**Background**

A contract assembler of small appliances drives screws by hand and wants a bench machine that one operator can keep busy. The product is a desktop screwdriving gantry: one driving head over two tables, with a screw presenter between them. The operator loads one table while the other is being fastened.

**Goals**

- Each table offers a working area of at least 160 x 270 mm, with 80 mm clear under the raised tool.
- A table carries 8 kg. Horizontal motion reaches 800 mm/s and vertical motion 300 mm/s.
- Screws up to M4, with torque adjustable from 0.2 to 2 N m. Each axis returns to a taught point within 0.02 mm.
- The first job is a thermostat bracket, 34 x 49 mm in plan, with a 4 mm locating hole and one M2 pan-head screw (ISO 7045) seated with 0.3 N m. A table holds at least 18.
- Fixtures change with one key, and cannot go on the wrong table or the wrong way round.

**Constraints**

- Space, with the tables at their ends of travel and loose cords apart: 900 wide, 800 deep, 850 mm high.
- Mass at most 75 kg, for an ordinary bench.
- 230 V single phase through an IEC C14 inlet, 400 W; shop air at 0.5 MPa.
- Screws get dropped: they must not reach guides or drives.
- One stop button cuts all motion and the screwdriver. Releasing it must not restart anything.
- 300 machines a year, at a works cost of at most 3,500 euros each.
- The maker has a general machine shop with turning, milling, sheet metal, welding and assembly. Outside suppliers offer castings, forgings, mouldings, extrusions, finishing, circuit boards and standard automation parts.

## Design

**1. Turn the working area into travel**

The presenter needs 140 mm between the two fixtures. With 180 mm of reach on each side, X becomes 2 x 180 + 140 = 500 mm. A 305 mm fixture needs 305 mm of Y to pass under the bit, plus 11 mm to come out in front of it. I give Y 400 mm; the other 84 mm is room for longer fixtures. Z gets 100 mm, which lifts the nozzle 91 mm over the fixture plate.

A loaded table moves about 10.5 kg: 8 kg of load and an estimated 2.5 kg of its own. A ramp of 3 m/s² takes 10.5 x 3 = 32 N. At 800 mm/s the table carries 0.5 x 10.5 x 0.8² = 3.4 J, which the end stops must absorb.

**2. Move the tables, not the gantry**

The alternative is fixed tables under a gantry that travels in Y. Gantry and head weigh about 19 kg, so the same ramp takes 57 N, nearly all that a motor of this size gives at speed. The beam would also sweep over the table being loaded. So the gantry stands still, the head moves in X and Z, and each table has its own Y axis.

**3. Belts for the long axes, a screw for the short one**

A 10 mm lead screw would have to turn at 4,800 rpm for 800 mm/s, too fast for a stepper. A 20-tooth, 3 mm pitch pulley moves 60 mm a turn and needs 800 rpm. A 1.9 N m NEMA 23 motor then gives about 0.57 N m, or 60 N on the 9.55 mm radius, against 32 N. Open-loop steppers and belts also serve the cost aim better than servos.

Z must press a screw home with up to 41 N (decision 7) and lift about 2.3 kg, or 23 N. On the same pulley its 0.55 N m motor would give at most 58 N, and each full step would move the head 0.3 mm. A ball screw of 10 mm lead cuts the step to 0.05 mm and gives about 110 N at 300 mm/s. Because it can run back, the motor has a power-off brake; 0.5 N m holds about 310 N.

**4. One axis, used three times**

X, Y1 and Y2 share motor, pulley, idler, jaw, clip, buffers and ball blocks. Two size 12 rails stand 54 mm apart, each pushed against a milled shoulder that makes the pair parallel.

- The worst steady Y load is a full table with the bit pressing near the plate's outer front corner, 107 mm across and 168 mm ahead of the carriage's middle. Bit and driver press there with about 53 N, the table weighs 103 N, and together they put about 260 N on one ball block, rated at 2.84 kN.
- The idler is drawn out with 75 N, the motor's permitted side load. Above 75 N of drive force the slack strand goes limp, so the ramp stays low.
- Two polyurethane buffers at each end should stop a full table in about 4.7 mm with 1.4 kN (1.4 kN x 4.7 mm / 2 = 3.3 J, close to the 3.4 J of decision 1). Working strokes end 5 mm before them.

The Y covers close the top, and the carriage reaches out through side slots 12.5 mm above the deck. Screws rolling on the deck pass below them.

**5. A beam that does not twist under the bit**

The bit stands 183 mm in front of the middle of the beam's box. Pressing with 53 N, the springs' 41 N and the floating parts' weight, twists the beam with 9.7 N m. The profile is therefore closed behind the rail web, with most of the X motor inside. Neglecting its openings, the bit moves about 0.008 mm; with the same walls as an open section it would move about 3 mm.

The beam sits between two columns, 26 x 95 mm in section. End blocks tie its open front to them and carry the X buffers.

**6. A light base with room for the electrics**

A 15 mm aluminium plate of 660 x 600 mm under the tables would weigh 16 kg and break the mass limit. Three cross bars of 30 x 20 mm weigh 2.9 kg together. They rest on ledges in extruded side walls, over a 3 mm steel floor that carries the electrics. A full table over one bar sags it by about 0.2 mm, which the head's float takes up.

**7. Let the screwdriver follow the screw**

At 1,000 rpm an M2 screw advances 6.7 mm/s. A rigid driver would need Z to match that exactly. Instead the driver rides on two short rails with 12 mm of float. Each spring has a rate of 1.08 N/mm, so the pair presses with 15 N at rest and 41 N at full float, besides the driver's weight.

**8. Hold the screw, then get out of its way**

Vacuum through the nozzle holds the screw's head in a pocket in the sliding tip. The tip slides back up to 6 mm on contact and the bit enters the recess. A plain bush guides the bit with 0.05 to 0.1 mm of play. Bit, tip, cap and spring form a set changed with the screw size.

**9. Fixtures that fit one way**

The plates are phenolic, about half an aluminium plate's mass. They sit 21 mm outboard of their tables to clear the presenter. Each seats on one 4 mm and one 3 mm dowel in its table, spaced differently left and right. Four M4 screws lie clear of the 20 nests.

**10. Stop, supply and cables**

A relay and a contactor in series feed the drives, Z brake and presenter; the contactor also switches the screwdriver's mains. X and Y have no brakes, and if their power went at once they could coast to their buffers. So the stop button first signals the controller, which halts the screwdriver and ramps all axes down, in at most 0.8 / 3 = 0.27 s. Its two contacts also start a timer each on the interface board. After 0.4 to 0.5 s one timer drops the relay and the other the contactor, which stays out until Reset is pressed: its timer feeds the coil only through the contactor's own holding pole, which Reset bridges. A timer that has started runs out, even if the button is freed before.

Leads and vacuum tube climb the left column and pass through a drag chain of 58 mm radius. Ties at both ends keep pull off the plugs. The X motor's cable uses the right column.

**Making 300 a year**

- Walls, panels, Y bodies, covers, columns, beam: extruded 6063. About 350 m of side wall a year justifies a die, and ports and slots come with the section.
- Carriages and most head parts: milled 6061, because guides and bearings need flat faces and true bores.
- Deck, caps, brackets, floor: laser-cut sheet, so hole changes need no tool.
- Hood: two folded steel halves, welded, because the whole U is too deep for our brake.
- Nozzle parts: turned stainless and brass.
- Bought: motors, rails, ball screw, screwdriver, presenter, controller, pendant, electrics, pneumatics.

**Assembly and service**

1. Build floor, walls and electrics; fit panels and cross bars, the bars' screws finger-tight.
2. Build each Y unit with its belt laid in the open channel, tension it, then add the carriage. Set both units on their dowels and tighten the bars.
3. Fit left column, beam, right column.
4. Build the head on the bench and hang it on two dowels and four screws; add hood and screwdriver.
5. Fit chain and accessories, wire the open base, then fit the middle deck, the presenter, the side decks and the fixtures.

One screw frees the right deck panel over the fuse. The middle panel comes out only after the presenter.

**Check against the brief**

- Working area: met, 180 x 305 mm; the outer 8 mm of each plate is out of reach.
- Clear height: met, 91 mm.
- Table load 8 kg and speeds: met by calculation; full-speed stops to be tested.
- Screws and torque: torque met by the bought driver, 0.2 to 2 N m. Screws up to M4 not yet met: only the M2 nozzle set is designed, and other sizes need theirs. Before release the M4 set must be designed, and the presenter fitted out for M4 screws and tried.
- Repeatability 0.02 mm: to be tested, with little margin. One sixteenth of a motor step is already 0.019 mm, and there are no encoders to show lost steps. If X or Y misses the limit, it needs a linear encoder and a drive that corrects by it.
- Parts per table: met, 20.
- Fixture change: met, one 3 mm key; the dowels' spacing keeps a plate off the wrong table, and their unequal sizes stop it from seating the wrong way round.
- Space: met without the guard, 793 wide, 715 deep between the tables' buffers, about 725 mm to the raised cable arch.
- Mass: met without the guard, 65 kg.
- Supply: met; 24 V loads of about 190 W and 60 W for the screwdriver leave room for losses in 400 W. The vacuum reached from 0.5 MPa of air is to be tested.
- Dropped screws: to be tested. Rolling screws pass below the Y side slots, but these are 7 mm high, and an M2 screw with its 4 mm head could bounce in. If any does, the slots need brush strips, which are not in the model yet.
- Stop and restart: cut-off and restart lock provided by the circuit, to be tested. Stop of all motion met by calculation, to be tested: the axes stand after 0.27 s and at most 0.8² / (2 x 3) = 0.107 m, before the first timer cuts their power at 0.4 s. If the controller fails, everything runs on until the timers end, for up to 0.5 s or 0.8 x 0.5 = 0.4 m, and X and Y may then coast to their buffers. There is no guard, so each installation needs its own risk assessment. Before release the machine itself needs a guard, fitted and tried, that leaves only a standing table and the controls open to hands, within the 85 mm of depth and 10 kg still free. The model does not yet have the guard, the M4 set or the presenter's M4 fittings.
- Volume: the processes suit 300 a year.
- Cost: not costed. Shared axes, open-loop steppers, profiles and bought units serve it. The parts, guard included, still have to be priced.

design.py (build123d, millimetres) builds the pieces and their assembly, and ends with product, the parts list, where each made piece names the folder of its shop programs. Its other words: bodies: what moves as one, the first standing still; joins: how the copies of a body hold; joints: a tree, each at 0 in the pose drawn; stops: copies that meet at the end of a range; couples: gears, screws, belts and cables; springs: their two ends; cables: drawn only; order: each copy with the way it comes from, and how far; show: about six seconds of the product at work; slings: cloth or cord fast to two bodies; carries: the load of its use; yearly: how many are made in a year; spec: the ratings, loads, sizes and flows of such a product; drives: what moves each axis; tools: tool points with their payload; unit: two parts of one bought reducer or screw. Part 1 of 5:

FILE: design.py
"""Desktop screwdriving gantry: one X-Z head over two Y tables, with a screw presenter between them."""
import math

from build123d import *


# Metric screws
PITCH = {3: 0.5, 4: 0.7, 5: 0.8, 6: 1.0}
CLEARANCE = {3: 3.4, 4: 4.5, 5: 5.5, 6: 6.6}
HEAD_D = {3: 5.5, 4: 7, 5: 8.5, 6: 10}
COUNTERBORE = {3: 6, 4: 8, 5: 10}
HEX_KEY = {3: 2.5, 4: 3, 5: 4, 6: 5}
PORT, PORT_SLIT = {3: 2.5, 4: 3.3, 5: 4.2}, 70  # screw ports of the profiles, at the taps' core sizes, and the angle over which they are open
DOWEL_D, SMALL_DOWEL_D, DOWEL_L = 4, 3, 12
DOWEL_SLIP = 0.02  # a pair of dowels is pressed into one piece and slides into the other, whose holes are reamed this much over
WASHER_D, WASHER_T = 9, 0.8  # captive under the M4 screws that clamp slots

# Base: x along the beam from the middle, y to the rear from the side walls' front end, z from the bench
BASE_X, BASE_L, BASE_Z, DECK_Z = 330, 586, 20, 130
WALL_T, WALL_W, LEDGE_W, LEDGE_T = 3, 28, 44, 6
WALL_WEB = (56, 101)  # the single web between the wall's two heads
SLOT_Z, TOP_SLOT = (42, 118), 16.5  # slots for slot 6 nuts
SLOT_MOUTH, SLOT_LIP, SLOT_W, SLOT_DEEP = 6.6, 2.5, 11.2, 9
WALL_PORT_IN, WALL_PORT_Z = 20, (45, 113)
CORNER_T, CORNER_Z, CORNER_CAP_Y, CORNER_CAP_Z = 15, (38, 120), 11.5, (60, 98)  # corner blocks
FLOOR_T, FLOOR_X, FLOOR_Y = 3, 327.3, (-24.7, 585.7)
FLOOR_Z = BASE_Z + FLOOR_T
LEDGE_IN, FLOOR_SCREW_Y = 36, (23, 203, 383, 563)
FEET = [(x, y) for x in (-260, 260) for y in (60, 530)]
FOOT_SEAT = 5.6
DECK_T, DECK_X, DECK_GAP = 3, 301.8, 0.3
BAR_W, BAR_H, BAR_Y = 30, 20, (80, 320, 495)  # cross bars
DECK_SCREWS = {-1: (-210, BAR_Y[1]), 0: (0, BAR_Y[2]), 1: (210, BAR_Y[1])}  # of the left, middle and right panel
BAR_TOP = DECK_Z - DECK_T
LEDGE_Z = BAR_TOP - BAR_H
FRONT_OUTLINE = [(0, DECK_Z), (-19, DECK_Z), (-58, 91), (-58, 57), (-43.5, 57), (-43.5, BASE_Z)]
FRONT_PORTS = [(-15.5, 124.5), (-52, 90), (-52, 63), (-37.5, 26)]
FRONT_SLITS = (-70, -25, 45, 45)  # the way that each port opens
REAR_D = 18
REAR_Y = BASE_L + REAR_D
REAR_PORTS = [(BASE_L + CORNER_CAP_Y, z) for z in (26, 124.5)]
CAP_T = 1.5
SLOPE = Plane((0, -38.5, 110.5), x_dir=(1, 0, 0), z_dir=(0, -1, 1))
BUTTON_X, STOP_X, KEYPAD_X = (-84, 25, 72, 119, 224), 271, -212
BUTTON_HOLE, STOP_HOLE = 19.2, 22.3
KEYPAD, KEYPAD_HOLE = (144, 47), (120, 34)
KEYPAD_STUDS = [(x, y) for x in (-65.5, 65.5) for y in (-11, 11)]
ROCKER_AT, ROCKER_HOLE = (37.5, 77), (22.2, 30.2)
DSUB_AT, DSUB_HOLE, DSUB_PITCH = (94, 78), (20, 12), 25  # DE-9 panel cut-out
LOOM_Z, LOOM_HOLE, LOOM_GROMMET_D = 78, 24, 18  # way from the base into each column
AIR_HOLE_AT = (466, 66)
INLET_AT, INLET_HOLE, INLET_PITCH = (235, 72), (27.5, 32), 40  # IEC 60320 C14 inlet
REAR_EARTH_AT, TAG_T, TAG_L, EARTH_NUT_H = (195, 72), 0.8, 17, 4.6
FAN_AT, FAN_PITCH = (0, 75), 50
VACUUM_SWITCH_AT, VACUUM_SWITCH_HOLE, VACUUM_SWITCH_SCREWS = (-80, 72), 30.5, [(-20, 0), (20, 0)]
DECK_FITTING_X, BULKHEAD_Y, DECK_SOCKET_Y, FITTING_TAIL = 282, (520, 539), 558, 12

# On the floor
SUPPLY_AT, SUPPLY_SCREWS = (150, 150), [(x, y) for x in (-75, 75) for y in (-25, 25)]
CONTROLLER_AT, CONTROLLER_SCREWS = (-150, 150), [(x, y) for x in (-85, 85) for y in (-45, 45)]
DRIVE_AT, DRIVE_SCREWS = [(x, 400) for x in (-240, -45, 45, 225)], [(0, -56), (0, 56)]
BOARD_AT, BOARD, BOARD_T, STANDOFF = (205, 262), (150, 90), 1.6, 12  # its fuse and stop relay lie under the right deck panel
BOARD_SCREWS = [(x, y) for x in (-70, 0, 70) for y in (-40, 40)]
VALVE_AT, VALVE_SCREWS = (-215, 490), [(-17.5, 9), (17.5, 9)]
EJECTOR_AT, EJECTOR_SCREWS = (-215, 555), [(-10, 0), (10, 0)]
CONTACTOR_AT, CONTACTOR_SCREWS, CONTACTOR_FOOT = (0, 250), [(-17.5, -25), (17.5, 25)], 4
POLE_PITCH, POLE_ROW, POLE_H = 8.5, 15.5, 45  # the contactor's terminals
EARTH_AT, EARTH_TURN = [(245, 490), (225, 490), (205, 490), (-140, 300)], (90, 90, 90, -90)  # a stud each for the inlet, the supply, the rear wall and the box's cord
CORD_HOLE, PRESENTER_HOLE, GROMMET_D = (-270, 240), (0, 455), 12
GLAND_AT, GLAND_HOLE = (-215, CORD_HOLE[1], 55), 16.2  # an M16 gland grips the box's mains cord
CORD_BRACKET_W, CORD_BRACKET_FOOT, CORD_BRACKET_H, CORD_BRACKET_T = 36, 22, 47, 2
CORD_BRACKET_SCREWS = [(GLAND_AT[0] + 14, GLAND_AT[1] + y) for y in (-11, 11)]
BOARD_PLUGS = {"supply": (54, -37), "stop": (30, -37), "coil": (15, -37), "stop 2": (-14, -37), "signals": (-28, -37), "controller": (-54, -37), "contactor": (14, 0), "z": (-57, 37), "y1": (-43, 37),
               "valve": (-28, 37), "presenter": (-14, 37), "fan": (14, 37), "brake": (28, 37), "y2": (43, 37), "x": (57, 37)}
VENTS = [(x, 30) for x in range(-120, 121, 12)]

# Miniature profile rails: width, height, hole pitch, counterbore depth, height over the block, gap, block width, length, steel length, holes along and across, thread depth
RAILS = {12: (12, 8, 25, 4.5, 13, 3, 27, 34.7, 21.7, 15, 20, 3.5), 9: (9, 6.5, 20, 3.5, 10, 2, 20, 39.9, 29.9, 16, 15, 3)}
RAIL_V, BLOCK_U = 27, 18
BLOCKS = [(u, v) for u in (-BLOCK_U, BLOCK_U) for v in (-RAIL_V, RAIL_V)]
BLOCK_SCREWS = [(u + a, v + b) for u, v in BLOCKS for a in (-7.5, 7.5) for b in (-10, 10)]

# Belt axes X, Y1 and Y2, in their own frame: u along the travel, v across, w up from the blocks' tops
SEAT_W, WEB_W, BACK_W = -13, -17, -21
SEAT_V, SHOULDER_T, SHOULDER_H = (RAIL_V - RAILS[12][0] / 2, RAIL_V + RAILS[12][0] / 2), 3, 2  # each rail is pushed against a milled shoulder, which makes the pair parallel
BELT_PITCH, PULLEY_TEETH, BELT_W, BELT_MID = 3, 20, 15, -7  # HTD 3M
BELT_R = BELT_PITCH * PULLEY_TEETH / (2 * math.pi)
BELT_BACK, BELT_LAND, BELT_TOOTH = 0.85, 0.38, 1.15
DEGREES_PER_MM = 360 / (BELT_PITCH * PULLEY_TEETH)
MOTOR_S, MOTOR_P, MOTOR_PILOT, MOTOR_L, MOTOR_FLANGE = 56.4, 47.14, 38.1, 76, 5  # NEMA 23
MOTOR_SCREWS = [(a * MOTOR_P / 2, b * MOTOR_P / 2) for a in (-1, 1) for b in (-1, 1)]
IDLER_SCREWS, IDLER_SLIDE, IDLER_BOSS, IDLER_PLAY = [(-8, -14.5), (-8, 14.5)], (-14, 8, 19, 7), 12, 3
IDLER_TOP = 2.8
CARRIAGE_T, RELIEF_V, RELIEF_W, STRIKER_U, STRIKER_W = 6.5, 13.2, 4, 36, -4
CLIP_LEG, CLIP_T, CLIP_SCREWS = 20, 2.5, [(-15, 2), (15, 2)]  # stock angle 20 x 20 x 2.5
JAW_U, JAW_V, JAW_W, JAW_SCREWS, FLAG_U, FLAG_W = 19.5, -5, (-15, RELIEF_W - CLIP_T), [(-6, 2), (6, 2)], 34, -11
JAW_FACE = BELT_R - BELT_LAND + 0.15  # squeezes the belt against the clip
BUFFER_D, BUFFER_L, BUFFER_STUD, BUFFER_W = 10, 16, 6, 1.25  # a pair stops a loaded table at full speed, 3.3 J, in 4.7 mm with 1.4 kN
STOP_L, STOP_T, STOP_W, STOP_SCREW_U = 25, 8, (-3, 7), (12.5, 20.5)  # stop blocks, from the face that carries the buffer
SWITCH_U, SWITCH_SCREW, SWITCH_HOLE = 29, 10, 8  # the jaw ends 6.5 short of the switch, more than the buffers give
SWITCH_PLUG = (6, 4.5, 16)

# Y units
Y_UNIT_X, Y_W, Y_TOP, Y_SIDE, Y_SKIRT = 143, 57, 10.5, -8.5, -1.5
Y_FRAMES = [Plane((side * Y_UNIT_X, 0, DECK_Z - BACK_W), x_dir=(0, 1, 0), z_dir=(0, 0, 1)).location for side in (-1, 1)]
Y_BODY_PORT, Y_COVER_PORT, Y_BOLT_V = (42, -14), (52, 5.5), 50
Y_FOOT_V, Y_ENDS = (44, 54), (DECK_GAP, BASE_L - DECK_GAP)  # the feet stand on the cross bars
Y_IDLER, Y_MOTOR, Y_TRAVEL, Y_POSE = 24, 555, (82, 492), (246, 267)
Y_BODY_DOWELS = [(u + 9, Y_BOLT_V) for u in (BAR_Y[0], BAR_Y[-1])]  # make the two units parallel
Y_DOWEL_SLOT = (DOWEL_D + 2, DOWEL_D + 0.1)  # takes the rear dowel, which stands in another cross bar than the front one
Y_COVER_T, Y_COVER_BAR = 1.8, 48.7  # the solid edge bars carry it: a hand's 150 N closes its 2 mm over the carriage
Y_RAIL_L, Y_RAIL_U = 500, sum(Y_TRAVEL) / 2
Y_RAIL_SCREWS = [Y_RAIL_U + side * (37.5 + 50 * k) for side in (-1, 1) for k in range(5)]
Y_CARRIAGE_L, Y_NECK_V, Y_NECK_W, Y_POST_V, Y_POST_W = 78, (42.5, 47.5), (Y_SIDE + 1, Y_SKIRT - 2), (59, 72), 23
Y_POST_HOLE_V = 67.5  # between and beside the nests, so that a fixture lifts off whole
Y_POST_SCREWS = [(u, side * Y_POST_HOLE_V) for u in (-26, 26) for side in (-1, 1)]
# A large outer and a small inner dowel, spaced differently on the left and the right table: a fixture seats only on its own table, and only one way round
Y_POST_DOWELS = {-1: {DOWEL_D: (-10, Y_POST_HOLE_V), SMALL_DOWEL_D: (10, -Y_POST_HOLE_V)}, 1: {DOWEL_D: (0, -Y_POST_HOLE_V), SMALL_DOWEL_D: (0, Y_POST_HOLE_V)}}

# Fixtures
FIXTURE, FIXTURE_OUT, FIXTURE_AHEAD = (188, 305, 12), 21, 168
FIXTURE_Z = DECK_Z - BACK_W + Y_POST_W
NESTS = [((column - 1.5) * 45.5, 38 + 58 * row) for row in range(5) for column in range(4)]
NEST_H, NEST_STEP, NEST_SEAT = 17, (-11, 10.5), (14, 2.6)
NEST_DOWEL, NEST_PINS = (-11, -20), [(-13, 21), (16, 21)]
NEST_DOWEL_HEAD, NEST_DOWEL_SHANK, NEST_DOWEL_L = (3.8, 2.5), 3.05, 14  # its head has 0.1 a side in the work's 4 mm hole
WORK_T, WORK_SCREW = 1.2, (-NEST_DOWEL[0], NEST_DOWEL[1])

# Presenter
PICKUP_Y, PICKUP_Z = 235, 212
PRESENTER_X, PRESENTER_Y, PRESENTER_Z = 57, (226, 297, 408), (150, 208, 277)
LID_NOTCH = (36, 60, 8)  # finger notches beside its lid: from, to, depth
PRESENTER_SCREWS = [(x, y) for x in (-40, 40) for y in (250, 385)]
PLINTH_X, PLINTH_Y, PLINTH_T = 58, (205, 429), 10
PLINTH_SCREWS = [(-40, BAR_Y[1]), (40, BAR_Y[1])]
TRAY_X, TRAY_Y, TRAY_LUG = 62, (219, 415), 7
TRAY_SCREWS = [(x, y) for x in (-14, 14) for y in (213, 421)]

# Gantry
COLUMN_T, COLUMN_Y, COLUMN_TOP = 26, (357, 452), 487
COLUMN_MID, COLUMN_X = sum(COLUMN_Y) / 2, BASE_X + COLUMN_T
COLUMN_OUTER, COLUMN_INNER, COLUMN_END, COLUMN_WEB_Y = 8, 4, 7, (381, 428)  # walls
COLUMN_BOLT_Y = (372, 437)
COLUMN_BOLTS = [(y, z) for y in COLUMN_BOLT_Y for z in SLOT_Z]
COLUMN_DOWELS = [(y, 52) for y in COLUMN_BOLT_Y]  # place each column on its wall
COLUMN_CAP_SCREWS = [(BASE_X + COLUMN_T / 2, y) for y in (360.5, 448.5)]
BEAM_V, BEAM_FLANGE, BEAM_Y, BEAM_LIP = 47.5, 2.5, 366, -1.5
BEAM_Z, BEAM_REAR = COLUMN_TOP - BEAM_V, BEAM_Y - COLUMN_Y[1]
X_FRAME = Plane((0, BEAM_Y, BEAM_Z), x_dir=(1, 0, 0), z_dir=(0, -1, 0)).location
BEAM_PORTS, END_BLOCK_PORTS = [(41, -35), (41, -48), (41, -76), (-41, -76)], [(41, -5.5), (-41, -5.5)]
BEAM_SCREWS = [(BEAM_Y - w, BEAM_Z + v) for v, w in BEAM_PORTS + END_BLOCK_PORTS]
BEAM_LOOM, BEAM_GROMMET = (410, 440), (-268, -62)
SPACER, COLUMN_SPACER_L = (4.3, 7), 18  # carries each beam screw's pull across the column's void
END_BLOCK_T, END_BLOCK_NOTCH, END_BLOCK_WING_W, END_BLOCK_DOWELS = 10, (8.5, 20), (-10.5, -0.5), [(-12, -3), (12, -3)]
BEAM_DOWELS = [(BEAM_Y - w, BEAM_Z + v) for v, w in END_BLOCK_DOWELS]
X_IDLER, X_MOTOR, X_MOTOR_W, X_TRAVEL, X_POSE = -306, 297, -25, (-255, 255), -156
X_JAW_U = 2 * BELT_PITCH  # the jaw sits toward the motor, which leaves the home switch its room beside the idler
X_RAIL_L, X_RAIL_SCREWS = 600, [side * (37.5 + 50 * k) for side in (-1, 1) for k in range(6)]
X_CARRIAGE_L, X_WING_V, X_WING_W = 83, 40.5, 25
X_WING_SCREWS = [(u, v) for u in (-37, 37) for v in (-44, 44)]  # beside the Z slide, so that the head comes off whole once its hood is off
X_WING_DOWELS = [(0, v) for v in (-44, 44)]
COVER_U, COVER_V, COVER_W = COLUMN_X, 38, (BEAM_Y - COLUMN_Y[0], 17)
COVER_SCREWS = [(u, v) for u in (-351, 351) for v in (-18.5, 18.5)]

# Head: x from the head's middle, y and z as on the base
HEAD = Pos(X_POSE, 0, 0)
HOOD_X, HOOD_T, HOOD_R, HOOD_GAP = 43.5, 1.5, 2, 0.5
HOOD_Y, HOOD_Z = (263, 342, 427), (374, 421, 541, 645)
HOOD_GUARD_Z = 626.5  # a rear flange guards the Z belt
HOOD_VENT_Y, HOOD_VENT_Z, HOOD_VENT_H = (367, 411), (584, 598, 612, 626), 6
HOOD_SCREWS, HOOD_NOTCH = [(336, 420), (336, 533)], (311, 383)
COUPLING_Y, COUPLING_Z, COUPLING_R, TIE_Y = 330, 605, 9.5, (348, 371)
BACK_X, BACK_Y, BACK_Z = HOOD_X - HOOD_T, (331, BEAM_Y - X_WING_W), (374, 620)
Z_TRAVEL, Z_POSE, Z_RAIL_L, Z_RAIL_Z = (-72, 30), 524, 175, 504  # the stroke of 100 ends 1 mm off each buffer
Z_RAIL_SCREWS = [(x, Z_RAIL_Z + z) for x in (-RAIL_V, RAIL_V) for z in range(-75, 76, 25)]
SCREW_Y, SCREW_LEAD, NUT_D, NUT_SCREW_X, NUT_FLANGE = 313, 10, 22, 16, 5
NUT_SCREWS, NUT_HEAD_ROOM = [(x, SCREW_Y) for x in (-NUT_SCREW_X, NUT_SCREW_X)], 4
Z_CARRIAGE_X, Z_CARRIAGE_Y, Z_CARRIAGE_Z = 41, (297, BACK_Y[0] + SEAT_W, 329), (Z_POSE - 34, Z_POSE + 36)
Z_BUFFER_D, Z_BUFFER_H, SHIM_T = 9, 10, 0.2
FOOT_BLOCK_X, FOOT_BLOCK_Y, FOOT_BLOCK_Z, FOOT_BLOCK_SCREWS, FOOT_BUFFER = 33, 303, (396, 408), [(-27, 402), (27, 402)], (18, 310)
TOP_BLOCK_Y, TOP_BLOCK_Z, TOP_BLOCK_SCREWS, TOP_BUFFER = 298, (600, 620), [(-31, 613), (31, 613)], (-31, 307)
Z_SWITCH_AT, Z_SWITCH_LEAD = (15, 604), (-20, 286)
Z_SWITCH_Y, Z_SWITCH_GROOVE, Z_FLAG_Y = 300, 12.4, 294  # the switch lies in a groove, so that the flag fills its fork out to the tips
MOTOR_PLATE_X, MOTOR_PLATE_T, MOTOR_PLATE_SCREWS = 36.5, 5, [(x, y) for x in (-22, 22) for y in (304, 324)]
Z_MOTOR_Y, Z_MOTOR_L, Z_BRAKE_L, Z_BELT_W, Z_BELT_Z = 388, 41, 29, 9, 632.4
Z_MOTOR_SLIDE = (-5.5, 1.5)  # toward the screw, where the belt needs 4.7 to pass over a flange, and away from it
Z_MOTOR_SOCKET, Z_BRAKE_SOCKET, SOCKET_H, Z_SWITCH_PLUG = (0, 26.2), (-8, -14), 7, (-39, 370, 636)
Z_SLIDE_X, Z_SLIDE_Y, Z_SLIDE_BOTTOM = 32, 289, 390
Z_SLIDE_SCREWS = [(v, Z_POSE + u) for u, v in BLOCKS]
Z_SLIDE_DOWELS = [(v, Z_POSE) for v in (-RAIL_V, RAIL_V)]
FOOT_BLOCK_DOWELS, TOP_BLOCK_DOWELS = [(-19, 402), (19, 402)], [(-15, 606), (15, 606)]
FLOAT_TRAVEL, FLOAT_RAIL_X, FLOAT_RAIL_L, FLOAT_Z = 12, 22, 80, 432
FLOAT_RAIL_SCREWS = [(x, FLOAT_Z + z) for x in (-FLOAT_RAIL_X, FLOAT_RAIL_X) for z in (-30, -10, 10, 30)]
FLOAT_BLOCK_SCREWS = [(x + a, FLOAT_Z + z) for x in (-FLOAT_RAIL_X, FLOAT_RAIL_X) for a in (-7.5, 7.5) for z in (-8, 8)]
FLOAT_Y, FLOAT_TOP, FLOAT_FOOT_X = (271, Z_SLIDE_Y - RAILS[9][4]), 452, 15
FLOAT_MID = sum(FLOAT_Y) / 2
SPRING_SEAT_Y, SPRING_SEAT_Z, SPRING_SEAT_SCREWS = 270, (482, 492), [(-11, 487), (11, 487)]
FLOAT_SPRING = {"wire": 0.8, "outer": 8, "active_coils": 10, "free_length": 37, "fitted_length": SPRING_SEAT_Z[0] - FLOAT_TOP}
HOSE_Y = 283
ARM_X, ARM_Y, ARM_Z = 32, (213, 302), (358, 378)
POST_W, POST_L, POST_H, POST_SCREWS = 13, 36, 19, [(x, PICKUP_Y) for x in (-25.5, 25.5)]
CLAMP_Z, CLAMP_BORE, CLAMP_WALL, CLAMP_SCREW_Z = (380, ARM_Z[1] + POST_H, 402), 28, 6, 389
PILOT_DEPTH = 4.5  # the screwdriver's nose stands in a seat in the arm, bored in one clamping with the bracket's dowel holes
BRACKET_X, BRACKET_Y, BRACKET_Z = 10.5, (265, 276), (310, 319)
VACUUM_Y, VACUUM_Z = sum(BRACKET_Y) / 2, sum(BRACKET_Z) / 2
BRACKET_SCREWS, BRACKET_DOWELS = [[(side * 7, VACUUM_Y + side * y) for side in (-1, 1)] for y in (2.7, -2.7)]

# Nozzle. Bit, tip, cap and spring are a set that is changed with the screw, up to M4; this set takes M2 pan heads to ISO 7045, seated with 0.3 N m
NOZZLE_Z, NOZZLE_SEAT, NOZZLE_TIP_Z, NOZZLE_TRAVEL = (283, 299, 308, 324), 295, 248, 6
NOZZLE_R, NOZZLE_FLATS, NOZZLE_BORE, SPIGOT_R = 10, 17, 4.5, 4.98
TIP_R, TIP_STEP = (1.7, 2.735, 4.4, 3.1), (2, NOZZLE_TIP_Z + 24)  # the tip's bore, tube, collar and spring pilot; above the step its bore is wider
HEAD_POCKET, BIT_Z = (2.05, 1.2), NOZZLE_TIP_Z + 2  # the 4.0 head lies square on the pocket's floor, 0.8 under the bit's point
BUSH, BIT_SHANK = (4.04, 5.5, 4), 3.97  # a dry-running bush, 4 E10 once it is pressed in, guides the bit with 0.05 to 0.1 of play and seals the vacuum
NOZZLE_GROOVES = [(4.2, VACUUM_Z - 1.5, VACUUM_Z + 1.5), (3.3, BRACKET_Z[1] - 1.5, BRACKET_Z[1] + 0.2)]  # vacuum groove and thread relief
NOZZLE_RELIEF = (7.1, NOZZLE_Z[1] + 5, NOZZLE_Z[1] + 7)
CAP_NOSE, CAP_CONE_Z, CAP_GUIDE, CAP_BORE, CAP_RELIEF = 3.8, 289, 5.5, 9.2, (6.3, NOZZLE_Z[1] + 1.5)
NOZZLE_SPRING = {"wire": 0.5, "outer": 7.6, "active_coils": 5, "free_length": 20, "fitted_length": NOZZLE_Z[2] - NOZZLE_SEAT - 2}  # seats the tip with 3.1 N; the vacuum lifts with 2.1
DRIVER_Z = (423, 572)

# Drag chain
CHAIN_Y, CHAIN_W, CHAIN_H, CHAIN_WALL, CHAIN_PITCH = 446, 34, 17, 1.5, 23
CHAIN_START, CHAIN_BEND, CHAIN_END = -220, 75, X_POSE - 12
CHAIN_Z = (COLUMN_TOP + CHAIN_H / 2, BACK_Z[1] - CHAIN_H / 2)
CHAIN_FIXED_SCREWS, CHAIN_MOVING_SCREWS = [(x, BEAM_Y - BEAM_PORTS[2][1]) for x in (-214, -205)], [(-6, 435), (-6, 457)]
CHAIN_LEADS = {"switch": (3, 433), "brake": (4, 437.5), "motor": (6, 443.5), "driver": (7, 451.5), "vacuum": (4, 458)}  # diameter, and y in the chain
TONGUE_W, TONGUE_NECK, TONGUE_NOTCH, TONGUE_T = 27, 22, 5, MOTOR_PLATE_T  # at each end of the chain a tie binds the leads to a notched tongue
FIXED_TIE, MOVING_TIE = (CHAIN_START - TONGUE_NOTCH / 2, CHAIN_Y, COLUMN_TOP + 8), (-25, CHAIN_Y, BACK_Z[1])

# On the columns and the left wall
BOX_T, BOX_Y, BOX_Z = 38, (372, COLUMN_Y[1]), (187, 344)
STRAP_GAP = 0.8  # under the front flange, so that its screws squeeze the box
STRAP_HOLE, STRAP_T, STRAP_Z, STRAP_SCREW_Y, STRAP_SCREW_Z, STRAP_SCREW_X = 5.5, 1.5, (207, 264), 362, (217, 254), -343
PENDANT_Y, PENDANT_Z, PENDANT_HOOKS = 403, (185, 291, 320, 408), [(390, 375), (416, 375)]
REGULATOR_AT, REGULATOR_SCREW_Y, BRACKET_T = (-360, 510), (499, 521), 1.5

PX, NX, PY, NY, UP, DOWN = (1, 0, 0), (-1, 0, 0), (0, 1, 0), (0, -1, 0), (0, 0, 1), (0, 0, -1)
CUT, UPRIGHT = Mode.SUBTRACT, (Align.CENTER, Align.CENTER, Align.MIN)
HOLES = []  # the hole table of the piece that is being built


def on_x(x, spots):
    return [(x, y, z) for y, z in spots]


def on_y(y, spots):
    return [(x, y, z) for x, z in spots]


def on_z(z, spots):
    return [(x, y, z) for x, y in spots]


def about(centre, spots):
    return [(centre[0] + a, centre[1] + b) for a, b in spots]


def sloped(spots, depth=0):
    return [tuple(SLOPE.from_local_coords((x, s, -depth))) for x, s in spots]


def at_y(y):
    """The plane across Y at y, drawn in x and z; it extrudes toward the front."""
    return Plane.XZ.offset(-y)


def block(x0, x1, y0, y1, z0, z1, mode=Mode.ADD):
    with Locations(((x0 + x1) / 2, (y0 + y1) / 2, (z0 + z1) / 2)):
        Box(abs(x1 - x0), abs(y1 - y0), abs(z1 - z0), mode=mode)


def rods(spots, way, d, length, mode=Mode.ADD):
    with Locations(*[Plane(spot, z_dir=way) for spot in spots]):
        Cylinder(d / 2, length, align=UPRIGHT, mode=mode)


def patch(a0, a1, b0, b1, r=0, mode=Mode.ADD):
    with Locations(((a0 + a1) / 2, (b0 + b1) / 2)):
        if r:
            RectangleRounded(abs(a1 - a0), abs(b1 - b0), r, mode=mode)
        else:
            Rectangle(abs(a1 - a0), abs(b1 - b0), mode=mode)


def discs(spots, d, mode=CUT):
    with Locations(*spots):
        Circle(d / 2, mode=mode)


def outline(points, mode=Mode.ADD):
    turn = sum(a[0] * b[1] - b[0] * a[1] for a, b in zip(points, points[1:] + points[:1]))
    Polygon(*(points if turn > 0 else points[::-1]), align=None, mode=mode)


def screw_port(at, m, toward):
    """A profile's screw port, with its slit opening toward that angle."""
    discs([at], PORT[m])
    edges = [math.radians(toward + side * PORT_SLIT / 2) for side in (-1, 1)]
    outline([at] + [(at[0] + (m + 2) * math.cos(edge), at[1] + (m + 2) * math.sin(edge)) for edge in edges], CUT)


def round_off(sketch, corners, r):
    fillet([sketch.vertices().sort_by_distance((*corner, 0))[0] for corner in corners], r)


def pads(plane, spots, w, h, r, amount, mode=Mode.ADD):
    """Rounded rectangles, or slots where r is half the smaller side, extruded from a plane."""
    with BuildSketch(plane) as sketch:
        with Locations(*spots):
            if 2 * r >= min(w, h):
                SlotOverall(max(w, h), min(w, h), rotation=90 * (h > w))
            elif r:
                RectangleRounded(w, h, r)
            else:
                Rectangle(w, h)
    extrude(sketch.sketch, amount, dir=plane.z_dir, mode=mode)


def hexagon(z, flats, amount, mode=Mode.ADD):
    with BuildSketch(Plane.XY.offset(z)) as sketch:
        RegularPolygon(flats / 2, 6, major_radius=False)
    extrude(sketch.sketch, amount, mode=mode)


def turned(profile, mode=Mode.ADD):
    """Revolves a profile of (radius, z) about Z."""
    with BuildSketch(Plane.XZ) as sketch:
        outline(profile)
    revolve(sketch.sketch, Axis.Z, mode=mode)


def extruded(section, x0, x1):
    extrude(Plane.YZ.offset(x0) * section, x1 - x0, dir=PX)


def drilled(spots, way, d, depth, **notes):
    rods(spots, way, d, depth, CUT)
    HOLES.extend({"at": spot, "way": tuple(way), "d": d, "depth": depth, **notes} for spot in spots)


def cleared(spots, way, m, depth, sink=0):
    drilled(spots, way, CLEARANCE[m], depth, sink=(COUNTERBORE[m], sink) if sink else None)
    if sink:
        rods(spots, way, COUNTERBORE[m], sink, CUT)


def countersunk(spots, way, m, depth):
    drilled(spots, way, CLEARANCE[m], depth, countersink=2.25 * m)
    with Locations(*[Plane(spot, z_dir=way) for spot in spots]):
        Cone(1.125 * m, 0, 1.125 * m, align=UPRIGHT, mode=CUT)


def tapped(spots, way, m, depth, blind=True):
    drilled(spots, way, m - PITCH[m], depth + 2 * PITCH[m] * blind, tap=m, tap_depth=depth, blind=blind)
    rods(spots, way, m, depth, CUT)


def doweled(spots, way, through=0, d=DOWEL_D, slip=False):
    drilled(spots, way, d + DOWEL_SLIP * slip, through or DOWEL_L / 2 + 1, reamed=True, blind=not through)


def seat(spot, way, d, depth, lead_in=0.4):
    """A bored H7 seat with its lead-in."""
    drilled([spot], way, d, depth, bored=True, blind=True, lead_in=lead_in)
    with Locations(Plane(spot, z_dir=way)):
        Cone(d / 2 + lead_in, d / 2, lead_in, align=UPRIGHT, mode=CUT)


# ---------------------------------------------------------------- base

def wall_section():
    with BuildSketch() as section:
        outline([(0, BASE_Z), (2.5, BASE_Z), (2.5, FLOOR_Z), (LEDGE_W, FLOOR_Z), (LEDGE_W, FLOOR_Z + LEDGE_T), (WALL_W, FLOOR_Z + LEDGE_T),
                 (WALL_W, WALL_WEB[0]), (WALL_T, WALL_WEB[0]), (WALL_T, WALL_WEB[1]), (LEDGE_W, WALL_WEB[1]), (LEDGE_W, LEDGE_Z), (WALL_W, LEDGE_Z),
                 (WALL_W, DECK_Z), (0, DECK_Z)])
        round_off(section, [(0, DECK_Z), (0, BASE_Z)], 1)
        for z in SLOT_Z:
            patch(0, SLOT_LIP, z - SLOT_MOUTH / 2, z + SLOT_MOUTH / 2, mode=CUT)
            patch(SLOT_LIP, SLOT_DEEP, z - SLOT_W / 2, z + SLOT_W / 2, mode=CUT)
        patch(TOP_SLOT - SLOT_MOUTH / 2, TOP_SLOT + SLOT_MOUTH / 2, DECK_Z - SLOT_LIP, DECK_Z, mode=CUT)
        patch(TOP_SLOT - SLOT_W / 2, TOP_SLOT + SLOT_W / 2, DECK_Z - SLOT_DEEP + 1, DECK_Z - SLOT_LIP, mode=CUT)
        outline([(3.5, 26.5), (24.5, 26.5), (24.5, 39), (12.5, 39), (12.5, 33), (3.5, 33)], CUT)  # voids
        patch(3.5, 14.5, 104, 109.5, 1, CUT)
        discs([(WALL_PORT_IN, z) for z in WALL_PORT_Z], PORT[5])
    return section.sketch


def side_wall(side):
    """x runs along the wall and y inward; the left wall is the same profile turned end for end."""
    def along(y):
        return y if side > 0 else BASE_L - y

    with BuildPart() as wall:
        extruded(wall_section(), 0, BASE_L)
        for x, way in ((0, PX), (BASE_L, NX)):
            tapped([(x, WALL_PORT_IN, z) for z in WALL_PORT_Z], way, 5, 14)
        tapped([(along(y), LEDGE_IN, FLOOR_Z) for y in FLOOR_SCREW_Y], UP, 4, LEDGE_T, False)
        tapped([(along(y), LEDGE_IN, LEDGE_Z) for y in BAR_Y], DOWN, 5, LEDGE_T, False)
        doweled([(along(y), 0, z) for y, z in COLUMN_DOWELS], PY)
        rods([(along(COLUMN_MID), 0, LOOM_Z)], PY, LOOM_GROMMET_D, WALL_T, CUT)
        if side > 0:
            pads(at_y(WALL_T), [ROCKER_AT], *ROCKER_HOLE, 1.6, WALL_T, CUT)
            pads(at_y(WALL_T), [DSUB_AT], *DSUB_HOLE, 2.5, WALL_T, CUT)
            tapped(on_y(0, about(DSUB_AT, [(-DSUB_PITCH / 2, 0), (DSUB_PITCH / 2, 0)])), PY, 3, WALL_T, False)
        else:
            drilled([(along(AIR_HOLE_AT[0]), 0, AIR_HOLE_AT[1])], PY, GROMMET_D, WALL_T)
    return wall.part


def make_right_wall():
    return side_wall(1)


def make_left_wall():
    return side_wall(-1)


def make_corner_block():  # x inward from the wall's face, y off its end, z from its own middle
    middle = sum(CORNER_Z) / 2
    with BuildPart() as corner:
        block(0, WALL_W, 0, CORNER_T, CORNER_Z[0] - middle, CORNER_Z[1] - middle)
        cleared([(WALL_PORT_IN, CORNER_T, z - middle) for z in WALL_PORT_Z], NY, 5, CORNER_T, 6)
        tapped([(0, CORNER_CAP_Y, z - middle) for z in CORNER_CAP_Z], PX, 3, 8)
    return corner.part


def front_section():
    with BuildSketch() as section:
        outline(FRONT_OUTLINE + [(-25, BASE_Z), (-25, FLOOR_Z), (-40.5, FLOOR_Z), (-40.5, 60), (-55, 60), (-55, 89.76), (-17.76, BAR_TOP), (0, BAR_TOP)])
        round_off(section, FRONT_OUTLINE[1:4], 1)
        discs(FRONT_PORTS, 7.4, Mode.ADD)
        patch(-55, -52, 60, 63)
        patch(-40.5, -37.5, FLOOR_Z, 26)
        for port, toward in zip(FRONT_PORTS, FRONT_SLITS):
            screw_port(port, 3, toward)
    return section.sketch


def make_front_panel():
    inward = tuple(-SLOPE.z_dir)
    with BuildPart() as panel:
        extruded(front_section(), -BASE_X, BASE_X)
        for x, way in ((-BASE_X, PX), (BASE_X, NX)):
            tapped(on_x(x, FRONT_PORTS), way, 3, 8)
        rods(sloped([(x, 0) for x in BUTTON_X]), inward, BUTTON_HOLE, 4, CUT)
        rods(sloped([(STOP_X, 0)]), inward, STOP_HOLE, 4, CUT)
        pads(SLOPE, [(KEYPAD_X, 0)], *KEYPAD_HOLE, 3.5, -4, CUT)
        cleared(sloped(about((KEYPAD_X, 0), KEYPAD_STUDS)), inward, 3, WALL_T + 0.1)
    return panel.part


def rear_section():
    with BuildSketch() as section:
        patch(BASE_L, REAR_Y, BASE_Z, DECK_Z)
        round_off(section, [(REAR_Y, DECK_Z), (REAR_Y, BASE_Z)], 1)
        patch(BASE_L, REAR_Y - WALL_T, FLOOR_Z, BAR_TOP, mode=CUT)
        patch(BASE_L + 8, REAR_Y - WALL_T, FLOOR_Z, 29.5)
        patch(BASE_L + 8, REAR_Y - WALL_T, 121, BAR_TOP)
        for port, toward in zip(REAR_PORTS, (90, -90)):
            screw_port(port, 3, toward)
    return section.sketch


def fan_screws():
    return about(FAN_AT, [(a * FAN_PITCH / 2, b * FAN_PITCH / 2) for a in (-1, 1) for b in (-1, 1)])


def inlet_screws():
    return about(INLET_AT, [(-INLET_PITCH / 2, 0), (INLET_PITCH / 2, 0)])


def make_rear_wall():
    with BuildPart() as wall:
        extruded(rear_section(), -BASE_X, BASE_X)
        for x, way in ((-BASE_X, PX), (BASE_X, NX)):
            tapped(on_x(x, REAR_PORTS), way, 3, 8)
        pads(at_y(REAR_Y), [INLET_AT], *INLET_HOLE, 2, WALL_T, CUT)
        pads(at_y(REAR_Y), [VACUUM_SWITCH_AT], VACUUM_SWITCH_HOLE, VACUUM_SWITCH_HOLE, 2.2, WALL_T, CUT)
        tapped(on_y(REAR_Y, inlet_screws() + about(VACUUM_SWITCH_AT, VACUUM_SWITCH_SCREWS)), NY, 3, WALL_T, False)
        for z, length in ((4, 54), (12, 48), (20, 36)):  # fan grille
            pads(at_y(REAR_Y), about(FAN_AT, [(0, -z), (0, z)]), length, 5, 2.5, WALL_T, CUT)
        cleared(on_y(REAR_Y, fan_screws() + [REAR_EARTH_AT]), NY, 4, WALL_T)
    return wall.part


def front_cap_screws():
    return FRONT_PORTS + [(-CORNER_CAP_Y, z) for z in CORNER_CAP_Z]


def rear_cap_screws():
    return REAR_PORTS + [(BASE_L + CORNER_CAP_Y, z) for z in CORNER_CAP_Z]


def make_front_cap():
    with BuildPart() as cap:
        with BuildSketch() as blank:
            outline(FRONT_OUTLINE + [(0, BASE_Z)])
            round_off(blank, FRONT_OUTLINE[1:], 1)
            discs(front_cap_screws(), CLEARANCE[3])
        extrude(amount=CAP_T)
    return cap.part


def make_rear_cap():
    with BuildPart() as cap:
        with BuildSketch():
            patch(BASE_L, REAR_Y, BASE_Z, DECK_Z, 1)
            discs(rear_cap_screws(), CLEARANCE[3])
        extrude(amount=CAP_T)
    return cap.part


def floor_screws():
    return [(side * (BASE_X - LEDGE_IN), y) for side in (-1, 1) for y in FLOOR_SCREW_Y]


def make_floor():
    with BuildPart() as floor:
        with BuildSketch():
            patch(-FLOOR_X, FLOOR_X, *FLOOR_Y, 2)
            discs(floor_screws() + about(SUPPLY_AT, SUPPLY_SCREWS) + EARTH_AT, CLEARANCE[4])
            discs(about(BOARD_AT, BOARD_SCREWS), CLEARANCE[3])
            discs([CORD_HOLE], LOOM_GROMMET_D)
            with Locations(*VENTS):
                SlotOverall(50, 5, rotation=90, mode=CUT)
        extrude(amount=FLOOR_T)
        drilled(on_z(FLOOR_T, FEET), DOWN, 8.75, FLOOR_T)  # for M6 clinch nuts
        m4 = about(CONTROLLER_AT, CONTROLLER_SCREWS) + about(CONTACTOR_AT, CONTACTOR_SCREWS) + CORD_BRACKET_SCREWS + [s for at in DRIVE_AT for s in about(at, DRIVE_SCREWS)]
        m3 = about(VALVE_AT, VALVE_SCREWS) + about(EJECTOR_AT, EJECTOR_SCREWS)
        tapped(on_z(FLOOR_T, m4), DOWN, 4, FLOOR_T, False)
        tapped(on_z(FLOOR_T, m3), DOWN, 3, FLOOR_T, False)
    return floor.part


def y_bolt_x():
    return [side * Y_UNIT_X + v for side in (-1, 1) for v in (-Y_BOLT_V, Y_BOLT_V)]


def make_cross_bar():
    with BuildPart() as bar:
        block(-DECK_X, DECK_X, -BAR_W / 2, BAR_W / 2, -BAR_H, 0)
        cleared([(side * (BASE_X - LEDGE_IN), 0, 0) for side in (-1, 1)], DOWN, 5, BAR_H, 6)
        tapped([(x, 0, 0) for x in y_bolt_x() + [x for x, _ in PLINTH_SCREWS]], DOWN, 4, 12)
        tapped([(x, 0, 0) for x, _ in DECK_SCREWS.values()], DOWN, 3, 8)
        u, v = Y_BODY_DOWELS[0]
        doweled([(side * Y_UNIT_X - v, u - BAR_Y[0], 0) for side in (-1, 1)], DOWN)
    return bar.part


def side_deck(side):
    """With its screw out it tilts and draws from under the Y body's lip, which opens the way to the board and its fuse on the right, and to the controller on the left."""
    with BuildPart() as deck:
        with BuildSketch():
            patch(side * (Y_UNIT_X + Y_FOOT_V[1] + DECK_GAP), side * DECK_X, *Y_ENDS, 1)
            discs([(side * DECK_FITTING_X, y) for y in (*BULKHEAD_Y, DECK_SOCKET_Y)], 12.2)
        extrude(amount=DECK_T)
        countersunk(on_z(DECK_T, [DECK_SCREWS[side]]), DOWN, 3, DECK_T)
    return deck.part


def make_left_deck():
    return side_deck(-1)


def make_right_deck():
    return side_deck(1)


def make_middle_deck():  # slides in from the front, under the carriages, before the presenter is set on it
    half = Y_UNIT_X - Y_W - DECK_GAP
    with BuildPart() as deck:
        with BuildSketch():
            patch(-half, half, *Y_ENDS, 1)
            discs(PLINTH_SCREWS, 5)
            discs([PRESENTER_HOLE], GROMMET_D)
        extrude(amount=DECK_T)
        countersunk(on_z(DECK_T, [DECK_SCREWS[0]]), DOWN, 3, DECK_T)
    return deck.part


def make_cord_bracket():
    (x, y, z), t = GLAND_AT, CORD_BRACKET_T
    corners = [(x, FLOOR_Z + CORD_BRACKET_H), (x, FLOOR_Z), (x + CORD_BRACKET_FOOT, FLOOR_Z), (x + CORD_BRACKET_FOOT, FLOOR_Z + t), (x + t, FLOOR_Z + t), (x + t, FLOOR_Z + CORD_BRACKET_H)]
    with BuildPart() as bracket:
        with BuildSketch(at_y(y)) as section:
            outline(corners)
            round_off(section, [corners[1]], 2 * t)
            round_off(section, [corners[4]], t)
        extrude(amount=CORD_BRACKET_W / 2, both=True)
        rods([GLAND_AT], PX, GLAND_HOLE, t, CUT)
        rods(on_z(FLOOR_Z, CORD_BRACKET_SCREWS), UP, CLEARANCE[4], t, CUT)
    return bracket.part


def make_interface_board():
    with BuildPart() as board:
        with BuildSketch():
            Rectangle(*BOARD)
            discs(BOARD_SCREWS, 3.2)
        extrude(amount=BOARD_T)
    return board.part


# ---------------------------------------------------------------- belt axes

def stop_faces(travel, carriage):
    """Where the buffers of a belt axis are screwed on, and the way that they point."""
    reach = carriage / 2 + BUFFER_L
    return [(travel[0] - reach, PX), (travel[1] + reach, NX)]


def stop_block_screws():
    return [(face - way[0] * u, v) for face, way in stop_faces(Y_TRAVEL, Y_CARRIAGE_L) for u in STOP_SCREW_U for v in (-RAIL_V, RAIL_V)]


def axis_holes(idler, travel, jaw_u=0):
    """What the web of every belt axis gets: slots for the idler slide, and holes for the home switch and its plug."""
    web, thick, switch = Plane.XY.offset(BACK_W), WEB_W - BACK_W, travel[0] + jaw_u - SWITCH_U
    pads(web, [(idler, 0)], IDLER_BOSS + 2 * IDLER_PLAY, IDLER_BOSS + 0.2, 3, thick, CUT)
    pads(web, about((idler, 0), IDLER_SCREWS), 4.5 + 2 * IDLER_PLAY, 4.5, 2.25, thick, CUT)
    tapped([(switch - SWITCH_SCREW, 0, WEB_W)], DOWN, 3, thick, False)
    drilled([(switch, 0, WEB_W)], DOWN, SWITCH_HOLE, thick)


def rail_seat():
    """In half a profile's section: the land under a rail, and the shoulder beside it."""
    patch(*SEAT_V, WEB_W, SEAT_W)
    patch(SEAT_V[1], SEAT_V[1] + SHOULDER_T, WEB_W, SEAT_W + SHOULDER_H)


def y_body_section():
    with BuildSketch() as section:
        patch(0, Y_W, BACK_W, WEB_W)
        rail_seat()
        patch(Y_W - 2.5, Y_W, BACK_W, Y_SIDE)
        patch(Y_BODY_PORT[0] - 3.5, Y_BODY_PORT[0] + 3.5, BACK_W, Y_BODY_PORT[1] + 3.5)
        screw_port(Y_BODY_PORT, 3, 90)
        patch(Y_W - 0.8, Y_W, BACK_W + 2.5, BACK_W + 4, mode=CUT)
        patch(*Y_FOOT_V, BACK_W - DECK_T, BACK_W)
        patch(Y_FOOT_V[1], Y_W, BACK_W, BACK_W + DECK_GAP, mode=CUT)
        mirror(about=Plane.YZ)
    return section.sketch


def both_sides(port):
    return [port, (-port[0], port[1])]


def make_y_body():
    with BuildPart() as body:
        extruded(y_body_section(), *Y_ENDS)
        axis_holes(Y_IDLER, Y_TRAVEL)
        rods([(Y_MOTOR, 0, BACK_W)], UP, MOTOR_PILOT + 0.2, WEB_W - BACK_W, CUT)
        tapped([(u, v, SEAT_W) for u in Y_RAIL_SCREWS for v in (-RAIL_V, RAIL_V)], DOWN, 3, SEAT_W - BACK_W, False)
        tapped(on_z(SEAT_W, about((Y_MOTOR, 0), MOTOR_SCREWS) + stop_block_screws()), DOWN, 4, SEAT_W - BACK_W, False)
        cleared([(u, v, WEB_W) for u in BAR_Y for v in (-Y_BOLT_V, Y_BOLT_V)], DOWN, 4, WEB_W - BACK_W + DECK_T)
        doweled(on_z(WEB_W, Y_BODY_DOWELS[:1]), DOWN, WEB_W - BACK_W + DECK_T, slip=True)
        pads(Plane.XY.offset(BACK_W - DECK_T), Y_BODY_DOWELS[1:], *Y_DOWEL_SLOT, Y_DOWEL_SLOT[1] / 2, WEB_W - BACK_W + DECK_T, CUT)
        for u, way in zip(Y_ENDS, (PX, NX)):
            tapped(on_x(u, both_sides(Y_BODY_PORT)), way, 3, 8)
    return body.part


def y_cover_section():
    with BuildSketch() as section:
        outline([(0, Y_TOP), (Y_W, Y_TOP), (Y_W, Y_SKIRT), (Y_COVER_BAR, Y_SKIRT), (Y_COVER_BAR, Y_TOP - Y_COVER_T), (0, Y_TOP - Y_COVER_T)])
        round_off(section, [(Y_W, Y_TOP)], 1.5)
        screw_port(Y_COVER_PORT, 3, 180)
        mirror(about=Plane.YZ)
    return section.sketch


def make_y_cover():
    with BuildPart() as cover:
        extruded(y_cover_section(), *Y_ENDS)
        for u, way in zip(Y_ENDS, (PX, NX)):
            tapped(on_x(u, both_sides(Y_COVER_PORT)), way, 3, 8)
    return cover.part


def make_y_end_plate():
    with BuildPart() as plate:
        with BuildSketch():
            patch(-Y_W, Y_W, BACK_W, Y_TOP, 1.5)
            discs(both_sides(Y_BODY_PORT) + both_sides(Y_COVER_PORT), CLEARANCE[3])
        extrude(amount=CAP_T)
    return plate.part


def carriage_underside(length, jaw_u=0):
    """What both carriages have: the channel over the belt, four lugs that meet the buffers, and the holes for blocks and jaw."""
    block(-length / 2, length / 2, -RELIEF_V, RELIEF_V, 0, RELIEF_W, CUT)
    lugs = [(side * (STRIKER_U + length / 2) / 2, v) for side in (-1, 1) for v in (-RAIL_V, RAIL_V)]
    pads(Plane.XY, lugs, length / 2 - STRIKER_U, BUFFER_D, 0, STRIKER_W)
    cleared(on_z(CARRIAGE_T, BLOCK_SCREWS), DOWN, 3, CARRIAGE_T, CARRIAGE_T - 3)
    countersunk(on_z(CARRIAGE_T, about((jaw_u, 0), JAW_SCREWS)), DOWN, 3, CARRIAGE_T - RELIEF_W)


def make_y_carriage():
    (inner, outer), (low, high) = Y_NECK_V, Y_NECK_W
    with BuildPart() as carriage:
        with BuildSketch(Plane.YZ):
            outline([(0, 0), (inner, 0), (inner, low), (Y_POST_V[1], low), (Y_POST_V[1], Y_POST_W), (Y_POST_V[0], Y_POST_W), (Y_POST_V[0], high), (outer, high), (outer, CARRIAGE_T), (0, CARRIAGE_T)])
            mirror(about=Plane.YZ)
        extrude(amount=Y_CARRIAGE_L / 2, both=True)
        carriage_underside(Y_CARRIAGE_L)
        tapped(on_z(Y_POST_W, Y_POST_SCREWS), DOWN, 4, 12)
        for dowels in Y_POST_DOWELS.values():
            for d, at in dowels.items():
                doweled([(*at, Y_POST_W)], DOWN, d=d)
    return carriage.part


def make_stop_block():  # its buffer stands on x = 0
    half, (foot, top) = RAILS[12][0] / 2, STOP_W
    with BuildPart() as stop:
        block(-STOP_L, 0, -half, half, SEAT_W, top)
        block(-STOP_L, -STOP_T, -half, half, foot, top, CUT)
        cleared([(-u, 0, foot) for u in STOP_SCREW_U], DOWN, 4, foot - SEAT_W)
        tapped([(0, 0, BUFFER_W)], NX, 4, STOP_T, False)
    return stop.part


def make_idler_slide():
    u0, u1, v, thick = IDLER_SLIDE
    with BuildPart() as slide:
        pads(Plane.XY.offset(BACK_W), [((u0 + u1) / 2, 0)], u1 - u0, 2 * v, 2, -thick)
        pads(Plane.XY.offset(BACK_W), [(0, 0)], IDLER_BOSS, IDLER_BOSS, 3, WEB_W - BACK_W)
        tapped([(0, 0, WEB_W)], DOWN, 5, WEB_W - BACK_W + thick, False)
        tapped(on_z(BACK_W, IDLER_SCREWS), DOWN, 4, thick, False)
    return slide.part

def make_belt_jaw():  # grips six teeth of each belt end; its fin is the home switch's flag
    with BuildPart() as jaw:
        block(-JAW_U, JAW_U, JAW_V, JAW_FACE, *JAW_W)
        block(-FLAG_U, -JAW_U, -1, 1, FLAG_W, JAW_W[1])
        fillet(jaw.edges().filter_by(Axis.Y).sort_by_distance((-JAW_U, 0, FLAG_W))[0], 2.1)
        pads(at_y(JAW_FACE), [(BELT_PITCH * k, BELT_MID) for k in range(-6, 7)], 2.1, 30, 0, BELT_TOOTH, CUT)
        tapped(on_z(JAW_W[1], JAW_SCREWS + CLIP_SCREWS), DOWN, 3, 8)
    return jaw.part


def make_belt_clip():  # drops over the back of the belt's ends; its screws' cones draw it the last 0.15 toward the jaw
    back = BELT_R + BELT_BACK + CLIP_T
    with BuildPart() as clip:
        block(-JAW_U, JAW_U, back - CLIP_LEG, back, JAW_W[1], RELIEF_W)
        block(-JAW_U, JAW_U, back - CLIP_T, back, RELIEF_W - CLIP_LEG, RELIEF_W)
        countersunk(on_z(RELIEF_W, CLIP_SCREWS), DOWN, 3, CLIP_T)
        cleared(on_z(RELIEF_W, JAW_SCREWS), DOWN, 3, CLIP_T)
    return clip.part


# ---------------------------------------------------------------- fixtures and presenter mount

def on_fixture(side, spots):
    return [(-v - side * FIXTURE_OUT, FIXTURE_AHEAD + u) for u, v in spots]


def fixture_plate(side):
    width, length, thick = FIXTURE
    with BuildPart() as plate:
        pads(Plane.XY, [(0, length / 2)], width, length, 4, thick)
        cleared(on_z(thick, on_fixture(side, Y_POST_SCREWS)), DOWN, 4, thick, 5)
        for d, at in Y_POST_DOWELS[side].items():
            drilled(on_z(0, on_fixture(side, [at])), UP, d + 0.1, DOWEL_L / 2 + 1, blind=True)
        tapped(on_z(thick, NESTS), DOWN, 4, thick, False)
        drilled(on_z(thick, [about(nest, [NEST_DOWEL])[0] for nest in NESTS]), DOWN, 3.1, 6, blind=True)
        drilled(on_z(thick, [(x, y) for x in (-88, -80, 80, 88) for y in (6, length - 6)]), DOWN, 3, thick)
    return plate.part


def make_left_fixture_plate():
    return fixture_plate(-1)


def make_right_fixture_plate():
    return fixture_plate(1)


def make_nest():
    with BuildPart() as nest:
        with BuildSketch() as plan:
            corners = [(-16, -26), (16, -26), (16, 9), (20.5, 16), (20.5, 25), (-17.5, 25), (-17.5, 16), (-16, 9)]
            outline(corners)
            round_off(plan, corners, 3)
            with Locations((16, -2)):
                SlotOverall(9, 4.2, mode=CUT)  # lead slit, widened for the cutter
        extrude(amount=NEST_H)
        block(-20, 20, -30, NEST_STEP[0], NEST_STEP[1], NEST_H, CUT)
        pads(Plane.XY.offset(NEST_H), [(0, NEST_STEP[0])], 5, 9, 2.5, -3.5, CUT)
        pads(Plane.XY.offset(NEST_STEP[1]), [(9.5, -23)], 7, 12, 2.1, -3, CUT)
        drilled([(0, 0, NEST_H)], DOWN, CLEARANCE[4], NEST_H, sink=NEST_SEAT)
        rods([(0, 0, NEST_H)], DOWN, *NEST_SEAT, CUT)
        drilled(on_z(NEST_H, [(8, 10), (-10, 7)]), DOWN, 4.5, 4, blind=True)
        doweled([(*NEST_DOWEL, NEST_STEP[1])], DOWN, NEST_STEP[1], SMALL_DOWEL_D)
        drilled(on_z(NEST_H, NEST_PINS), DOWN, 2, 6, blind=True)
    return nest.part


def make_presenter_plinth():
    with BuildPart() as plinth:
        block(-PLINTH_X, PLINTH_X, *PLINTH_Y, 0, PLINTH_T)
        cleared(on_z(PLINTH_T, PLINTH_SCREWS), DOWN, 4, PLINTH_T, 5)
        tapped(on_z(PLINTH_T, TRAY_SCREWS), DOWN, 4, PLINTH_T, False)
    return plinth.part


def make_presenter_tray():
    thick, middle = PRESENTER_Z[0] - DECK_Z - PLINTH_T, sum(TRAY_Y) / 2
    with BuildPart() as tray:
        with BuildSketch() as plan:
            patch(-TRAY_X, TRAY_X, *TRAY_Y, 3)
            patch(-21, 21, PLINTH_Y[0] + 1, PLINTH_Y[1] - 1, 3)
            round_off(plan, [(x, y) for x in (-21, 21) for y in TRAY_Y], 5.2)
        extrude(amount=thick + TRAY_LUG)
        block(-46, 46, *PLINTH_Y, thick, 30, CUT)  # leaves a lug at each corner
        block(-TRAY_X, TRAY_X, TRAY_Y[0] + 18, TRAY_Y[1] - 18, thick, 30, CUT)
        pads(Plane.XY.offset(thick), [(0, middle)], 2 * PRESENTER_X + 1, PRESENTER_Y[2] - PRESENTER_Y[0] + 5, 3.2, TRAY_LUG, CUT)
        pads(Plane.XY, TRAY_SCREWS, 4.5, 8.5, 2.25, thick, CUT)  # sets the pickup under the bit
        cleared(on_z(0, PRESENTER_SCREWS), UP, 4, thick, 4.5)
    return tray.part


# ---------------------------------------------------------------- gantry

def column_section(side):
    inner, outer = side * BASE_X, side * COLUMN_X
    with BuildSketch() as section:
        patch(inner, outer, *COLUMN_Y, 1.5)
        for y0, y1 in ((COLUMN_Y[0] + COLUMN_END, COLUMN_WEB_Y[0] - 2), (COLUMN_WEB_Y[0] + 2, COLUMN_WEB_Y[1] - 2), (COLUMN_WEB_Y[1] + 2, COLUMN_Y[1] - COLUMN_END)):
            patch(inner + side * COLUMN_INNER, outer - side * COLUMN_OUTER, y0, y1, 1, CUT)
        for y in COLUMN_WEB_Y:
            patch(outer, outer - side * 0.8, y - 0.6, y + 0.6, mode=CUT)
            patch(inner, inner + side * 1.2, y - 2, y + 2, mode=CUT)
    return section.sketch


def column(side):
    inner, outer, inward, outward = side * BASE_X, side * COLUMN_X, (-side, 0, 0), (side, 0, 0)
    with BuildPart() as post:
        extrude(Plane.XY.offset(BASE_Z) * column_section(side), COLUMN_TOP - BASE_Z, dir=UP)
        drilled(on_x(outer, COLUMN_BOLTS), inward, 11, COLUMN_OUTER)
        cleared(on_x(inner, COLUMN_BOLTS), outward, 6, COLUMN_INNER)
        doweled(on_x(inner, COLUMN_DOWELS + BEAM_DOWELS), outward, COLUMN_INNER, slip=True)
        cleared(on_x(outer, BEAM_SCREWS), inward, 4, COLUMN_T, COLUMN_T - COLUMN_INNER)
        rods(on_x(inner, [(COLUMN_MID, LOOM_Z), BEAM_LOOM]), outward, LOOM_HOLE, COLUMN_INNER, CUT)
        tapped([(u, COLUMN_Y[0], BEAM_Z + v) for u, v in COVER_SCREWS if u * side > 0], PY, 4, 9.5)
        tapped([(side * x, y, COLUMN_TOP) for x, y in COLUMN_CAP_SCREWS], DOWN, 3, 8)
        if side > 0:
            tapped(on_x(outer, PENDANT_HOOKS), inward, 4, COLUMN_OUTER, False)
        else:
            tapped([(outer, STRAP_SCREW_Y, z) for z in STRAP_SCREW_Z], inward, 4, 8)
            tapped([(STRAP_SCREW_X, COLUMN_Y[1], z) for z in STRAP_SCREW_Z], NY, 4, COLUMN_END, False)
    return post.part


def make_right_column():
    return column(1)


def make_left_column():
    return column(-1)


def make_column_cap():
    with BuildPart() as cap:
        with BuildSketch():
            patch(-COLUMN_T / 2, COLUMN_T / 2, *COLUMN_Y, 1.5)
            discs([(0, y) for _, y in COLUMN_CAP_SCREWS], CLEARANCE[3])
        extrude(amount=CAP_T)
    return cap.part


def beam_section():
    inside = BEAM_V - BEAM_FLANGE
    with BuildSketch() as section:
        patch(0, inside, BACK_W, WEB_W)
        rail_seat()
        patch(MOTOR_PILOT / 2 + 0.15, SEAT_V[1], X_MOTOR_W, BACK_W)  # these bars carry the motor and guide the idler slide
        patch(inside, BEAM_V, BEAM_REAR, BEAM_LIP)
        patch(0, BEAM_V, BEAM_REAR, BEAM_REAR + WALL_T)
        round_off(section, [(BEAM_V, BEAM_REAR)], 1.5)
        mirror(about=Plane.YZ)
        for v, w in BEAM_PORTS:
            patch(v - math.copysign(4, v), math.copysign(inside, v), w - 4 if w > -70 else BEAM_REAR + WALL_T, w + 4)
            screw_port((v, w), 4, 180 * (v > 0))
        for w, wide in ((-8, 0.8), (-12, 0.8), (-35, 0.8), (-41.5, 2), (-48, 0.8), (-75, 0.8), (-78, 0.8), (-81, 0.8)):
            patch(BEAM_V - 0.5, BEAM_V, w - wide / 2, w + wide / 2, mode=CUT)
    return section.sketch


def end_block_screws():
    return [(side * (BASE_X - END_BLOCK_T / 2), v) for side in (-1, 1) for v in (-RAIL_V, RAIL_V)]
